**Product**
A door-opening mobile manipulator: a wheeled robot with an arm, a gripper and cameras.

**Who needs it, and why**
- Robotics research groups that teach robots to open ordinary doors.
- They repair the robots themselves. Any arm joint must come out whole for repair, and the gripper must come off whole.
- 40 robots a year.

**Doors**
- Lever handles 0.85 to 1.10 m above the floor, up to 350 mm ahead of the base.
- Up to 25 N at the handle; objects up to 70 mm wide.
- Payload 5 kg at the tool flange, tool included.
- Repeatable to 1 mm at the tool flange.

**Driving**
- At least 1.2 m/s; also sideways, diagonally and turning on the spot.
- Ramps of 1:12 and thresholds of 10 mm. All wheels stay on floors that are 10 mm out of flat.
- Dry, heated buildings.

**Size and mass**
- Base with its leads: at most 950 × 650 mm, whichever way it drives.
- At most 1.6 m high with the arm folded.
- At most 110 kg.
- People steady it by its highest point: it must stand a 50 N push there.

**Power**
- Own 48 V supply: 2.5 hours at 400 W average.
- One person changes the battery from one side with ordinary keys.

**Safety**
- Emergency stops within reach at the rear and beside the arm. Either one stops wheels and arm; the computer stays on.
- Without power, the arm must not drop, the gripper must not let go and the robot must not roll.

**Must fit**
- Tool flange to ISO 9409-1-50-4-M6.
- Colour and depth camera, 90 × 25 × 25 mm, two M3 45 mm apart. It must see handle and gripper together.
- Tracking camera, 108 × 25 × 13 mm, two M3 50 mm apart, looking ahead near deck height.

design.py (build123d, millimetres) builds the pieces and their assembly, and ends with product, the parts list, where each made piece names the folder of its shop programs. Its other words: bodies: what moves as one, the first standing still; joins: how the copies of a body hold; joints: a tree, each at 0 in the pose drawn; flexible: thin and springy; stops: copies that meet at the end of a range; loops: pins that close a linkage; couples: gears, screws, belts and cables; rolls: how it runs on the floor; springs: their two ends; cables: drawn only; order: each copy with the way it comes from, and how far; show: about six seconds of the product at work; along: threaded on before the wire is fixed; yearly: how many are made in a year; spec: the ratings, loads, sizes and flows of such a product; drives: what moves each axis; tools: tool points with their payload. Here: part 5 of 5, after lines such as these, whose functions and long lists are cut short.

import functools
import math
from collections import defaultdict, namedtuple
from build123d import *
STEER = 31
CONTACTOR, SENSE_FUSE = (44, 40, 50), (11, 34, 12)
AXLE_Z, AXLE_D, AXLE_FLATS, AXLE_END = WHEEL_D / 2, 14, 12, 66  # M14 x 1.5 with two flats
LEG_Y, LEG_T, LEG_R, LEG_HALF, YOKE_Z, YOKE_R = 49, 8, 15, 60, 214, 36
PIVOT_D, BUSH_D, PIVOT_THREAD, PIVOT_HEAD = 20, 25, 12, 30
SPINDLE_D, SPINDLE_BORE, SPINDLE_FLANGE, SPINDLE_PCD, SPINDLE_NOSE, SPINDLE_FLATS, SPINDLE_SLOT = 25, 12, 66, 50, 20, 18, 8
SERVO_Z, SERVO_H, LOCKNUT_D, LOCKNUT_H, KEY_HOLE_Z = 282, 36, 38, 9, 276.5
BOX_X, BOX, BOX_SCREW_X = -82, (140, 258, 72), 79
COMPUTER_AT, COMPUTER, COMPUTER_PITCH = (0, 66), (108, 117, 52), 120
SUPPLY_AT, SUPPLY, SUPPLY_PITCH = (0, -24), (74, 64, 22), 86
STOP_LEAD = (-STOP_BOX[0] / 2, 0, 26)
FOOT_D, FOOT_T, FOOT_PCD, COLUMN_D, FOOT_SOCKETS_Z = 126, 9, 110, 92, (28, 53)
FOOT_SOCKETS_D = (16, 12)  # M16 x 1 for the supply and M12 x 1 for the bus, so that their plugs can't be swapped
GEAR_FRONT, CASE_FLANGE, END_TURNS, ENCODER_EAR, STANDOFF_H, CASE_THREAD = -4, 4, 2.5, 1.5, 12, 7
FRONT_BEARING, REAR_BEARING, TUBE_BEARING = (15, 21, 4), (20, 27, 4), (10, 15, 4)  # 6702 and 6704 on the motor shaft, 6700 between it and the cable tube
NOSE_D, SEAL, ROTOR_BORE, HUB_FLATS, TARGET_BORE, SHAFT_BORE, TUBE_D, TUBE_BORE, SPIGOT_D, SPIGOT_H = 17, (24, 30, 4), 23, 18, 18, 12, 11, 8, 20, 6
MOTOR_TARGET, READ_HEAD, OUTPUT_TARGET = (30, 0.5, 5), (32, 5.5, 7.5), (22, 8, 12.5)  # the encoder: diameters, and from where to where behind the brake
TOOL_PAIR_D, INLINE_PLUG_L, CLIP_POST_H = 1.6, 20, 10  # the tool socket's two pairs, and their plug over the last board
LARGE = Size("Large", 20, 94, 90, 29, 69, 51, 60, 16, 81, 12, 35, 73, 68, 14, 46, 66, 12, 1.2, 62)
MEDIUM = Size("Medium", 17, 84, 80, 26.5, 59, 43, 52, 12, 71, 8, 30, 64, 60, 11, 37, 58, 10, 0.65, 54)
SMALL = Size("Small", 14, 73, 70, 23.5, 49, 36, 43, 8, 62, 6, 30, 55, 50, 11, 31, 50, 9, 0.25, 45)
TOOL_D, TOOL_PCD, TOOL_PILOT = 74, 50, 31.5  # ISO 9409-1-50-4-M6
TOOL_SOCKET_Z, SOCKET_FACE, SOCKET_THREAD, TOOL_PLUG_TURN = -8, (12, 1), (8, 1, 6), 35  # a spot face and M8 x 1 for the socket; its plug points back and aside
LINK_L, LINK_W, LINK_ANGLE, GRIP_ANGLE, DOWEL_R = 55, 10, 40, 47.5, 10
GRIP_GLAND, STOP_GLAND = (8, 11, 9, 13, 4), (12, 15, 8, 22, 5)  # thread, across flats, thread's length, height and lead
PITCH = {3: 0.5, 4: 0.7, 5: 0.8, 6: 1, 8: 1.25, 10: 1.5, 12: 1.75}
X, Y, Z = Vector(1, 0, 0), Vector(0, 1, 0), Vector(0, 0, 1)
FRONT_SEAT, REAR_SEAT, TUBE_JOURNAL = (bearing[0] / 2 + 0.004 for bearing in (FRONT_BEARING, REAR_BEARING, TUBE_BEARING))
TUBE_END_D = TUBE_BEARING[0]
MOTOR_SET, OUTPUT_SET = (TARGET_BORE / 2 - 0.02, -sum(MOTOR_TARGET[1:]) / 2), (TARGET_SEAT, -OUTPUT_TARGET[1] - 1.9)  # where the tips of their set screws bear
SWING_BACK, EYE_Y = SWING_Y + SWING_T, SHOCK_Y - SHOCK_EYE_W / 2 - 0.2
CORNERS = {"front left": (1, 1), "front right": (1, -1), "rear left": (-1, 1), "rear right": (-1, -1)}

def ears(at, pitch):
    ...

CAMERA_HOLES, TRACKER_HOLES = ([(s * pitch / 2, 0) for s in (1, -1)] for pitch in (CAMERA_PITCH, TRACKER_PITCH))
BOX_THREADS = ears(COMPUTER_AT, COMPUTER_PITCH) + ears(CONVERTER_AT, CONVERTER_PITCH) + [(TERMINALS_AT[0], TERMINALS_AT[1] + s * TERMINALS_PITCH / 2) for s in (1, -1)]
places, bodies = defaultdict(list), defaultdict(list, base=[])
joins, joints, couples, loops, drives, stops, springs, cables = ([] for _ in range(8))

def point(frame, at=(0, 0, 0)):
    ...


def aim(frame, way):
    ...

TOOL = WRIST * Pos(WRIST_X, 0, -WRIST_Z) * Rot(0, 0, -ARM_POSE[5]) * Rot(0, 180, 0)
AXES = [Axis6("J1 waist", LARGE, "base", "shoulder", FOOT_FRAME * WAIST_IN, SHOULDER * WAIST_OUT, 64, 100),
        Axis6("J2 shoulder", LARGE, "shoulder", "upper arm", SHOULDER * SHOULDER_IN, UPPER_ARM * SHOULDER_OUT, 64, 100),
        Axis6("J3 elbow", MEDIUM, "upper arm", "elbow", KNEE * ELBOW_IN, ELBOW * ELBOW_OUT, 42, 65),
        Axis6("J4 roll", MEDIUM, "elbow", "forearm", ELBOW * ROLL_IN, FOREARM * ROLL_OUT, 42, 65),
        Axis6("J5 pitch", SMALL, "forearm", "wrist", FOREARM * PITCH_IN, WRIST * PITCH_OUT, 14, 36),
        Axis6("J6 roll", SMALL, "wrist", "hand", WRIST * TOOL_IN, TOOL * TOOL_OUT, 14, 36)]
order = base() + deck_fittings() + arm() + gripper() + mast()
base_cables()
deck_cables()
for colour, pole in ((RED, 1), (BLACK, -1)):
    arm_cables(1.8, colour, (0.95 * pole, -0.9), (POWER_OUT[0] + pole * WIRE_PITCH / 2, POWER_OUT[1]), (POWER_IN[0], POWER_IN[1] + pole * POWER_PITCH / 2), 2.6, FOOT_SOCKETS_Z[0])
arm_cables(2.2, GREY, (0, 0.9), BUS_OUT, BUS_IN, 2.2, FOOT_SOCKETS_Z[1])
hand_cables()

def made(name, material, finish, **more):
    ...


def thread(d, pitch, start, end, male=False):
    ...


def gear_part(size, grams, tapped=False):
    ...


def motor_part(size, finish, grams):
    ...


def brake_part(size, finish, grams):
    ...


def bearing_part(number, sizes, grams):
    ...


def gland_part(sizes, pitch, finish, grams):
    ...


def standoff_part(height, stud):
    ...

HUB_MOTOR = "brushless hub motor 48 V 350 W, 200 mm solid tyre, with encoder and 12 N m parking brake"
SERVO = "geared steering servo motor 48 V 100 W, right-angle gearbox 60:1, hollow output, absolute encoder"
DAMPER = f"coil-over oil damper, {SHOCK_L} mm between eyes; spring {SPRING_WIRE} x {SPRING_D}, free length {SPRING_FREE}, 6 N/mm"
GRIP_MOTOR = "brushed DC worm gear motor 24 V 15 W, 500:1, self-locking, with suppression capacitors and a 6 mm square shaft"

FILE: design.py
STOP_STATION = "emergency stop button in a box, two normally closed contacts, 48 V 3 A"
STRAIGHT = {f"{name} steer": -STEER for name in CORNERS}
AT_DOOR = dict(zip((axis.name for axis in AXES), (43, 48, -40, 11, -38, -11)))

product = {
    "name": "Door-opening mobile manipulator",
    "yearly": 40,
    "pieces": {
        "Chassis plate": made("Chassis plate", "mild steel S235", "#17151a paint"),
        "Chassis beam": made("Chassis beam", "mild steel S235", "#17151a paint"),
        "Battery tray": made("Battery tray", "aluminium 5052-H32", "#17151a paint"),
        "Battery guide": made("Battery guide", "aluminium 5052-H32", "aluminium"),
        "Battery stop": made("Battery stop", "aluminium 5052-H32", "aluminium"),
        "Battery cover": made("Battery cover", "aluminium 5052-H32", "white paint"),
        "Left body shell": made("Left body shell", "aluminium 5052-H32", "white paint"),
        "Right body shell": made("Right body shell", "aluminium 5052-H32", "white paint"),
        "Deck": made("Deck", "aluminium 5052-H32", "#2a2226 paint"),
        "Steering housing": made("Steering housing", "aluminium 6061-T6", "aluminium"),
        "Steering spindle": made("Steering spindle", "steel C45", "blackened steel"),
        "Steering spacer": made("Steering spacer", "steel C45", "blackened steel"),
        "Wheel leg": made("Wheel leg", "structural steel S355", "#17151a paint"),
        "Mirrored wheel leg": made("Mirrored wheel leg", "structural steel S355", "#17151a paint"),
        "Swing arm": made("Swing arm", "structural steel S355", "#17151a paint"),
        "Swing bush": made("Swing bush", "phosphor bronze", "bronze"),
        "Swing pin": made("Swing pin", "alloy steel 42CrMo4", "blackened steel", threads=[thread(PIVOT_THREAD, PITCH[PIVOT_THREAD], (0, 0, LEG_Y + 5), (0, 0, LEG_Y + 25), True)]),
        "Upper damper sleeve": made("Upper damper sleeve", "alloy steel 42CrMo4", "blackened steel"),
        "Lower damper sleeve": made("Lower damper sleeve", "alloy steel 42CrMo4", "blackened steel"),
        "Suspension spring": {"bought": DAMPER, "finish": "dark grey paint", "grams": 50, "material": "spring steel"},
        "Damper body": {"bought": DAMPER, "finish": "aluminium", "grams": 70},
        "Damper rod": {"bought": DAMPER, "finish": "blackened steel", "grams": 60},
        "Hub motor stator": {"bought": HUB_MOTOR, "finish": "steel", "grams": 1500, "threads": [thread(AXLE_D, 1.5, (0, 0, SWING_BACK), (0, 0, AXLE_END), True)]},
        "Hub motor rotor": {"bought": HUB_MOTOR, "finish": "#d9d6d0 paint", "grams": 1150},
        "Tyre": {"bought": HUB_MOTOR, "finish": "black rubber", "grams": 650, "material": "rubber"},
        "Steering servo": {"bought": SERVO, "finish": "black paint", "grams": 1050},
        "Steering servo output": {"bought": SERVO, "finish": "steel", "grams": 130},
        "Steering bearing outer ring": {"bought": "BEARING 6005"},
        "Front bearing outer ring": bearing_part(6702, FRONT_BEARING, 2.2),
        "Rear bearing outer ring": bearing_part(6704, REAR_BEARING, 4),
        "Tube bearing outer ring": bearing_part(6700, TUBE_BEARING, 1.3),
        "Steering bearing inner ring": {"bought": "BEARING 6005"},
        "Front bearing inner ring": bearing_part(6702, FRONT_BEARING, 1.1),
        "Rear bearing inner ring": bearing_part(6704, REAR_BEARING, 2),
        "Tube bearing inner ring": bearing_part(6700, TUBE_BEARING, 0.6),
        "Spindle locknut": {"bought": "self-locking bearing nut KMK 5, M25 x 1.5", "finish": "steel", "grams": 25, "threads": [thread(SPINDLE_D, 1.5, (0, 0, LOCKNUT_H), (0, 0, 0))]},
        "Stop pin": {"bought": "coiled spring pin ISO 8750, 8 x 20", "finish": "blackened steel", "grams": 4, "material": "spring steel"},
        "Lock nut M12": {"bought": "ISO7040 M12"},
        "Axle nut": {"bought": "ISO10511 M14x1.5"},
        "Washer M6": {"bought": "ISO7089 M6"},
        "Wide washer M6": {"bought": "large washer ISO 7093 M6, 6.4 x 18 x 1.6", "finish": "zinc steel", "grams": 2.8},
        "Battery": {"bought": "slide-in lithium iron phosphate battery 48 V 24 Ah, with protection board, thermistor and blind-mate plug", "finish": "#23272e plastic", "grams": 10500},
        "Battery socket": {"bought": "blind-mate panel socket with floating contacts, 2 poles, 48 V 75 A", "finish": "black plastic", "grams": 45},
        "Corner driver": {"bought": "two-axis brushless servo driver 48 V, 20 A and 8 A peak, CAN, with brake output and torque-off input", "finish": "black paint", "grams": 280},
        "Contactor": {"bought": "DC contactor 48 V 100 A, coil 48 V 2 W", "finish": "black plastic", "grams": 180, "threads": [thread(5, 0.8, (0, 0, CONTACTOR[2]), (0, 0, CONTACTOR[2] - 8))]},
        "Sense fuse": {"bought": "terminal fuse holder with an M5 lug and a 2 A 58 V blade fuse", "finish": "black plastic", "grams": 8},
        "Fuse box": {"bought": "fuse box 58 V: 60 A drives, 20 A deck, 2 A controller", "finish": "black plastic", "grams": 90},
        "Vehicle controller board": made("Vehicle controller board", "FR4", "green"),
        "Power and CAN socket": {"bought": "panel socket with plug, 9 poles: 48 V 20 A, CAN and both stop loops", "finish": "steel", "grams": 45, "threads": [thread(22, 1, (0, 0, 0), (0, 0, -12), True)]},
        "Battery isolator": {"bought": "rotary battery isolator switch 48 V 63 A", "finish": "red plastic", "grams": 70, "threads": [thread(22, 1, (0, 0, 0), (0, 0, -12), True)]},
        "Rear stop button": {"bought": "emergency stop button 22 mm, two normally closed contacts, 48 V 3 A", "finish": "red plastic", "grams": 45, "threads": [thread(22, 1, (0, 0, 0), (0, 0, -12), True)]},
        "Start button": {"bought": "push button 22 mm, 48 V 2 A", "finish": "steel", "grams": 25, "threads": [thread(22, 1, (0, 0, 0), (0, 0, -12), True)]},
        "Key switch": {"bought": "key switch 22 mm with key, 48 V 2 A", "finish": "steel", "grams": 55, "threads": [thread(22, 1, (0, 0, 0), (0, 0, -12), True)]},
        "Battery meter": {"bought": "panel voltmeter 22 mm, 12 to 60 V", "finish": "light grey plastic", "grams": 25, "threads": [thread(22, 1, (0, 0, 0), (0, 0, -12), True)]},
        "Panel nut": {"bought": "panel nut M22 x 1", "finish": "black plastic", "grams": 2, "threads": [thread(22, 1, (0, 0, 4), (0, 0, 0))]},
        "Key tag": {"bought": "key tag", "finish": "light grey plastic", "grams": 2},
        "Clinch nut M3": {"bought": "CLINCH M3"},
        "Clinch nut M4": {"bought": "CLINCH M4"},
        "Window grommet": {"bought": "edge grommet strip for 3 mm sheet, cut to length", "finish": "black rubber", "grams": 6, "material": "rubber EPDM"},
        "Battery lead bush": {"bought": "nylon cable bush for a 30 mm hole", "finish": "black plastic", "grams": 1, "material": "PA6"},
        "Spindle bush": {"bought": "nylon cable bush for a 12 mm hole", "finish": "black plastic", "grams": 0.4, "material": "PA6"},
        "Return bar": {"bought": "covered negative bus bar, 100 A", "finish": "black plastic", "grams": 60},
        "Terminal block": {"bought": "covered terminal block, 7 ways, 6 A", "finish": "black plastic", "grams": 35},
        "Deck rail": made("Deck rail", "aluminium 6063-T6", "aluminium"),
        "Riser": made("Riser", "aluminium 6063-T6", "#17151a paint"),
        "Arm plate": made("Arm plate", "aluminium 6061-T6", "#3a3a3e paint"),
        "Mast post": made("Mast post", "aluminium 6063-T6", "#1d2c38 paint"),
        "Outrigger": made("Outrigger", "aluminium 6063-T6", "#2c2f3d paint"),
        "Crossbar": made("Crossbar", "aluminium 6063-T6", "#2c2f3d paint"),
        "Left post shoe": made("Left post shoe", "aluminium 6061-T6", "#17151a paint"),
        "Right post shoe": made("Right post shoe", "aluminium 6061-T6", "#17151a paint"),
        "Gusset": {"bought": "die-cast corner bracket 45 x 45 for slotted profile", "finish": "#1c1c26 paint", "grams": 50},
        "Foot gusset": {"bought": "die-cast corner bracket 60 x 60 for slotted profile", "finish": "#1c1c26 paint", "grams": 80},
        "Blue gusset": made("Blue gusset", "PA12", "#25307a plastic"),
        "Camera bracket": made("Camera bracket", "PA12", "black plastic"),
        "Tracker bracket": made("Tracker bracket", "PA12", "black plastic"),
        "Slot nut": {"bought": "slot nut M6 for slot 8", "finish": "zinc steel", "grams": 8, "threads": [thread(6, 1, (0, 0, -0.7), (0, 0, -6.6))]},
        "Sprung slot nut": {"bought": "slot nut M6 for slot 8, with a spring clip", "finish": "zinc steel", "grams": 8, "threads": [thread(6, 1, (0, 0, -0.7), (0, 0, -6.6))]},
        "Depth camera": {"bought": "colour and depth camera 90 x 25 x 25, USB 3, 5 V 3.5 W", "finish": "#4a454c paint", "grams": 72, "threads": [thread(3, 0.5, (0, y, z), (4, y, z)) for y, z in CAMERA_HOLES]},
        "Tracking camera": {"bought": "tracking camera 108 x 25 x 13, USB 3, 5 V 1.5 W", "finish": "dark grey paint", "grams": 60, "threads": [thread(3, 0.5, (0, y, z), (4, y, z)) for y, z in TRACKER_HOLES]},
        "Arm control box": {"bought": "arm control box 24 V DC 20 A, Ethernet and RS-485, with two-channel stop input and brake clamp", "finish": "#8d8688 paint", "grams": 1600, "threads": [thread(4, 0.7, (x, y, BOX[2]), (x, y, BOX[2] - 7)) for x, y in BOX_THREADS]},
        "Computer": {"bought": "mini computer 19 V 65 W, with USB-to-CAN adapter", "finish": "black plastic", "grams": 650, "threads": [thread(4, 0.7, (x, y, COMPUTER[2]), (x, y, COMPUTER[2] - 7)) for x, y in ears(SUPPLY_AT, SUPPLY_PITCH)]},
        "Arm converter": {"bought": "fused DC converter 48 V to 24 V, 20 A", "finish": "aluminium", "grams": 320},
        "Computer converter": {"bought": "fused DC converter 48 V to 19 V, 5 A", "finish": "#8f8583 paint", "grams": 150},
        "Stop box": {"bought": STOP_STATION, "finish": "#d8d0c0 plastic", "grams": 110, "threads": [thread(STOP_GLAND[0], 1.5, STOP_LEAD, Vector(STOP_LEAD) + X * (STOP_GLAND[2] + 2))]},
        "Stop box gland": gland_part(STOP_GLAND, 1.5, "white plastic", 4),
        "Stop knob": {"bought": STOP_STATION, "finish": "red plastic", "grams": 20},
        "Large joint housing": made("Large joint housing", "aluminium 6061-T6", "aluminium"),
        "Large end plate": made("Large end plate", "aluminium 6061-T6", "aluminium"),
        "Large output flange": made("Large output flange", "aluminium 7075-T6", "aluminium"),
        "Large motor shaft": made("Large motor shaft", "steel C45", "steel"),
        "Large cable tube": made("Large cable tube", "stainless steel 304", "stainless steel"),
        "Large flexspline": gear_part(LARGE, 430),
        "Large circular spline": gear_part(LARGE, 320, True),
        "Large wave generator": gear_part(LARGE, 60),
        "Large stator": motor_part(LARGE, "copper", 175),
        "Large rotor": motor_part(LARGE, "steel", 105),
        "Large brake": brake_part(LARGE, "blackened steel", 190),
        "Large brake disc": brake_part(LARGE, "steel", 18),
        "Large O-ring": {"bought": f"ORING {LARGE.o_ring}x1.5"},
        "Medium joint housing": made("Medium joint housing", "aluminium 6061-T6", "aluminium"),
        "Medium end plate": made("Medium end plate", "aluminium 6061-T6", "aluminium"),
        "Medium output flange": made("Medium output flange", "aluminium 7075-T6", "aluminium"),
        "Medium motor shaft": made("Medium motor shaft", "steel C45", "steel"),
        "Medium cable tube": made("Medium cable tube", "stainless steel 304", "stainless steel"),
        "Medium flexspline": gear_part(MEDIUM, 310),
        "Medium circular spline": gear_part(MEDIUM, 220, True),
        "Medium wave generator": gear_part(MEDIUM, 40),
        "Medium stator": motor_part(MEDIUM, "copper", 115),
        "Medium rotor": motor_part(MEDIUM, "steel", 48),
        "Medium brake": brake_part(MEDIUM, "blackened steel", 115),
        "Medium brake disc": brake_part(MEDIUM, "steel", 15),
        "Medium O-ring": {"bought": f"ORING {MEDIUM.o_ring}x1.5"},
        "Small joint housing": made("Small joint housing", "aluminium 6061-T6", "aluminium"),
        "Small end plate": made("Small end plate", "aluminium 6061-T6", "aluminium"),
        "Small output flange": made("Small output flange", "aluminium 7075-T6", "aluminium"),
        "Small motor shaft": made("Small motor shaft", "steel C45", "steel"),
        "Small cable tube": made("Small cable tube", "stainless steel 304", "stainless steel"),
        "Small flexspline": gear_part(SMALL, 235),
        "Small circular spline": gear_part(SMALL, 150, True),
        "Small wave generator": gear_part(SMALL, 25),
        "Small stator": motor_part(SMALL, "copper", 80),
        "Small rotor": motor_part(SMALL, "steel", 28),
        "Small brake": brake_part(SMALL, "blackened steel", 70),
        "Small brake disc": brake_part(SMALL, "steel", 13),
        "Small O-ring": {"bought": f"ORING {SMALL.o_ring}x1.5"},
        "Bearing retainer": made("Bearing retainer", "stainless steel 304", "stainless steel"),
        "Wave spring": {"bought": "wave spring washer for a 21 mm bearing seat, 0.2 thick, 2 high when free, 30 N at 1.2", "finish": "steel", "grams": 0.2, "material": "spring steel", "flexible": True},
        "Shaft ring": {"bought": "flat wire snap ring for a 20 mm shaft, 0.6 thick, without lugs", "finish": "steel", "grams": 0.4, "material": "spring steel", "flexible": True},
        "Tube bush": {"bought": "nylon cable bush for an 8 mm hole", "finish": "black plastic", "grams": 0.2, "material": "PA6"},
        "Board bush": {"bought": "nylon cable bush for a 14 mm hole", "finish": "black plastic", "grams": 0.3, "material": "PA6"},
        "Cable bush": {"bought": "nylon cable bush for a 10 mm hole", "finish": "black plastic", "grams": 0.3, "material": "PA6"},
        "Cable clip": {"bought": "P-clip for a 5 mm cable, M4", "finish": "zinc steel", "grams": 2},
        "Lead clip": {"bought": "P-clip for a 5 mm cable, M3", "finish": "black plastic", "grams": 0.4, "material": "PA6"},
        "Lead grip": {"bought": "strain relief bush for a 14 mm hole and a 5 mm cable", "finish": "black plastic", "grams": 0.5, "material": "PA6"},
        "Tool lead grip": {"bought": "split strain relief bush for an 8 mm hole and a 3.2 mm cable", "finish": "black plastic", "grams": 0.3, "material": "PA6"},
        "In-line plug": {"bought": "keyed in-line plug and socket, 5 mm across, 4 poles, 24 V 2 A, with moulded strain reliefs", "finish": "black plastic", "grams": 1},
        "Shaft seal": {"bought": "radial shaft seal 24 x 30 x 4, NBR", "finish": "black rubber", "grams": 2, "material": "rubber NBR"},
        "Encoder read head": {"bought": "inductive dual absolute encoder read head, 17 and 19 bit, with non-volatile turn counter, SPI, 3.3 V 0.3 W", "finish": "dark green plastic", "grams": 5, "material": "FR4"},
        "Motor encoder target": {"bought": "inductive encoder target 18 x 30 x 4.5, on a hub for a set screw", "finish": "aluminium", "grams": 6, "threads": [thread(3, 0.5, (MOTOR_TARGET[0] / 2, 0, MOTOR_SET[1]), (TARGET_BORE / 2, 0, MOTOR_SET[1]))]},
        "Output encoder target": {"bought": "inductive encoder target 10 x 22 x 4.5, on a hub for a set screw", "finish": "aluminium", "grams": 3, "threads": [thread(3, 0.5, (OUTPUT_TARGET[0] / 2, 0, OUTPUT_SET[1]), (TUBE_END_D / 2, 0, OUTPUT_SET[1]))]},
        "Thermal pad": {"bought": "self-adhesive thermal gap pad, 6 W/mK, 6 x 7 x 14", "finish": "light grey rubber", "grams": 1.6, "material": "silicone"},
        "Drive board": made("Drive board", "FR4", "green"),
        "Joint standoff 18": standoff_part(STANDOFF_H, 18),
        "Joint standoff 16": standoff_part(STANDOFF_H, 16),
        "Short standoff": standoff_part(10, 4),
        "Clip standoff": standoff_part(CLIP_POST_H, 6),
        "Arm foot": made("Arm foot", "aluminium 6061-T6", "white paint"),
        "Waist column": made("Waist column", "aluminium 6061-T6", "aluminium"),
        "Shoulder yoke": made("Shoulder yoke", "aluminium 6061-T6", "aluminium"),
        "Side link": made("Side link", "aluminium A356", "white paint"),
        "Upper arm": made("Upper arm", "aluminium A356", "white paint"),
        "Elbow": made("Elbow", "aluminium A356", "white paint"),
        "Roll cup": made("Roll cup", "aluminium 6061-T6", "aluminium"),
        "Forearm": made("Forearm", "aluminium A356", "white paint"),
        "Wrist frame": made("Wrist frame", "aluminium 6061-T6", "aluminium"),
        "Tool flange": made("Tool flange", "aluminium 6061-T6", "aluminium"),
        "Front shoulder shell": made("Front shoulder shell", "PA12", "white paint"),
        "Rear shoulder shell": made("Rear shoulder shell", "PA12", "white paint"),
        "Shoulder cap": made("Shoulder cap", "PA12", "white paint"),
        "Elbow cap": made("Elbow cap", "PA12", "white paint"),
        "Wrist cap": made("Wrist cap", "PA12", "white paint"),
        "Wrist shell": made("Wrist shell", "PA12", "white paint"),
        "Gripper motor cover": made("Gripper motor cover", "PA12", "white paint"),
        "Gripper board cover": made("Gripper board cover", "PA12", "white paint"),
        "Supply socket": {"bought": "round socket M16 with plug, 2 poles, 24 V 20 A", "finish": "steel", "grams": 30, "threads": [thread(FOOT_SOCKETS_D[0], 1, (0, 0, 0), (0, 0, -8), True)]},
        "Bus socket": {"bought": "round socket M12 with plug, B-coded, for RS-485", "finish": "steel", "grams": 20, "threads": [thread(FOOT_SOCKETS_D[1], 1, (0, 0, 0), (0, 0, -8), True)]},
        "Tool plug": {"bought": "angled M8 plug on its socket, 24 V 3 A and RS-485", "finish": "black plastic", "grams": 12, "threads": [thread(*SOCKET_THREAD[:2], (0, 0, 0), (0, 0, 1 - SOCKET_THREAD[2]), True)]},
        "Gripper gland": gland_part(GRIP_GLAND, 1.25, "black plastic", 1.5),
        "Gland nut": {"bought": "lock nut M8 x 1.25 for a cable gland", "finish": "brass", "grams": 1, "threads": [thread(GRIP_GLAND[0], 1.25, (0, 0, 2.5), (0, 0, 0))]},
        "Gripper adapter": made("Gripper adapter", "aluminium 6061-T6", "aluminium"),
        "Gripper mount": made("Gripper mount", "aluminium 6061-T6", "aluminium"),
        "Gripper cheek": made("Gripper cheek", "aluminium 6061-T6", "#17151a paint"),
        "Finger link": made("Finger link", "aluminium 7075-T6", "#17151a paint"),
        "Gripper finger": made("Gripper finger", "aluminium 6061-T6", "#17151a paint"),
        "Finger pad": made("Finger pad", "rubber NR", "black rubber"),
        "Crank gear": made("Crank gear", "alloy steel 42CrMo4", "blackened steel"),
        "Drive pinion": made("Drive pinion", "alloy steel 42CrMo4", "blackened steel"),
        "Idler pinion": made("Idler pinion", "alloy steel 42CrMo4", "blackened steel"),
        "Pinion bush": {"bought": "sintered bronze bush 12 x 14 x 4, oil-filled", "finish": "bronze", "grams": 1.1, "material": "sintered bronze"},
        "Pivot pin": {"bought": "hardened headed hinge pin 4 x 27, grooved for a retaining clip", "finish": "stainless steel", "grams": 3},
        "Finger pin": {"bought": "hardened headed hinge pin 4 x 18.6, grooved for a retaining clip", "finish": "stainless steel", "grams": 2},
        "E-clip": {"bought": "DIN6799 3.2"},
        "Gear pin": {"bought": "coiled spring pin ISO 8748, 3 x 26", "finish": "blackened steel", "grams": 1, "material": "spring steel"},
        "Cheek dowel": {"bought": "ISO2338 4x26"},
        "Joint dowel": {"bought": "ISO2338 3x12"},
        "Knee dowel": {"bought": "ISO2338 4x10"},
        "Flange dowel": {"bought": "ISO2338 6x12"},
        "Gripper magnet": {"bought": "neodymium disc magnet 10 x 2.5, magnetised across", "finish": "steel", "grams": 1.5},
        "Gripper motor": {"bought": GRIP_MOTOR, "finish": "steel", "grams": 130},
        "Gripper motor shaft": {"bought": GRIP_MOTOR, "finish": "steel", "grams": 6},
        "Gripper board": made("Gripper board", "FR4", "green"),
        "Button screw M3x6": {"bought": "ISO7380 M3x6"},
        "Button screw M3x8": {"bought": "ISO7380 M3x8"},
        "Button screw M4x6": {"bought": "ISO7380 M4x6"},
        "Button screw M4x8": {"bought": "ISO7380 M4x8"},
        "Button screw M4x12": {"bought": "ISO7380 M4x12"},
        "Button screw M5x8": {"bought": "ISO7380 M5x8"},
        "Button screw M6x16": {"bought": "ISO7380 M6x16"},
        "Cap screw M3x16": {"bought": "ISO4762 M3x16"},
        "Cap screw M3x20": {"bought": "ISO4762 M3x20"},
        "Cap screw M3x30": {"bought": "ISO4762 M3x30"},
        "Cap screw M3x35": {"bought": "ISO4762 M3x35"},
        "Cap screw M4x10": {"bought": "ISO4762 M4x10"},
        "Cap screw M4x16": {"bought": "ISO4762 M4x16"},
        "Cap screw M4x25": {"bought": "ISO4762 M4x25"},
        "Cap screw M4x45": {"bought": "ISO4762 M4x45"},
        "Cap screw M5x8": {"bought": "ISO4762 M5x8"},
        "Cap screw M5x12": {"bought": "ISO4762 M5x12"},
        "Cap screw M5x20": {"bought": "ISO4762 M5x20"},
        "Cap screw M6x12": {"bought": "ISO4762 M6x12"},
        "Cap screw M6x35": {"bought": "ISO4762 M6x35"},
        "Cap screw M6x45": {"bought": "ISO4762 M6x45"},
        "Cap screw M6x50": {"bought": "ISO4762 M6x50"},
        "Cap screw M8x25": {"bought": "ISO4762 M8x25"},
        "Cap screw M8x50": {"bought": "ISO4762 M8x50"},
        "Countersunk screw M3x6": {"bought": "ISO10642 M3x6"},
        "Countersunk screw M3x8": {"bought": "ISO10642 M3x8"},
        "Countersunk screw M4x8": {"bought": "ISO10642 M4x8"},
        "Countersunk screw M4x10": {"bought": "ISO10642 M4x10"},
        "Set screw M3x4": {"bought": "ISO4026 M3x4"},
    },
    "bodies": dict(bodies),
    "joins": joins,
    "joints": joints,
    "stops": stops,
    "loops": loops,
    "couples": couples,
    "springs": springs,
    "drives": drives,
    "cables": cables,
    "tools": [{"on": "Tool flange-1", "at": point(TOOL), "payload_kg": 5}],
    "rolls": {"along": aim(Rot(0, 0, STEER), X), "wheels": [[f"{name} wheel", f"Tyre-{k + 1}"] for k, name in enumerate(CORNERS)]},
    "order": order,
    "show": [{"move": {"roll": 250}, "seconds": 1},
             {"move": {**STRAIGHT, **AT_DOOR}, "seconds": 1.5},
             {"move": {"grip": GRIP_ANGLE - 6}, "seconds": 0.6},
             {"move": {"J6 roll": 40, "J3 elbow": -36}, "seconds": 0.8},
             {"move": {**{joint: 0 for joint in (*STRAIGHT, *AT_DOOR)}, "roll": 0}, "seconds": 1.6},
             {"move": {"grip": 0}, "seconds": 0.5}],
    "spec": {"grams": 87000, "volts": 48, "watts": 400, "run_hours": 2.5, "mates": [["Tool flange-1", f"PCD {TOOL_PCD}"], ["Arm foot-1", f"PCD {FOOT_PCD}"]]},
}
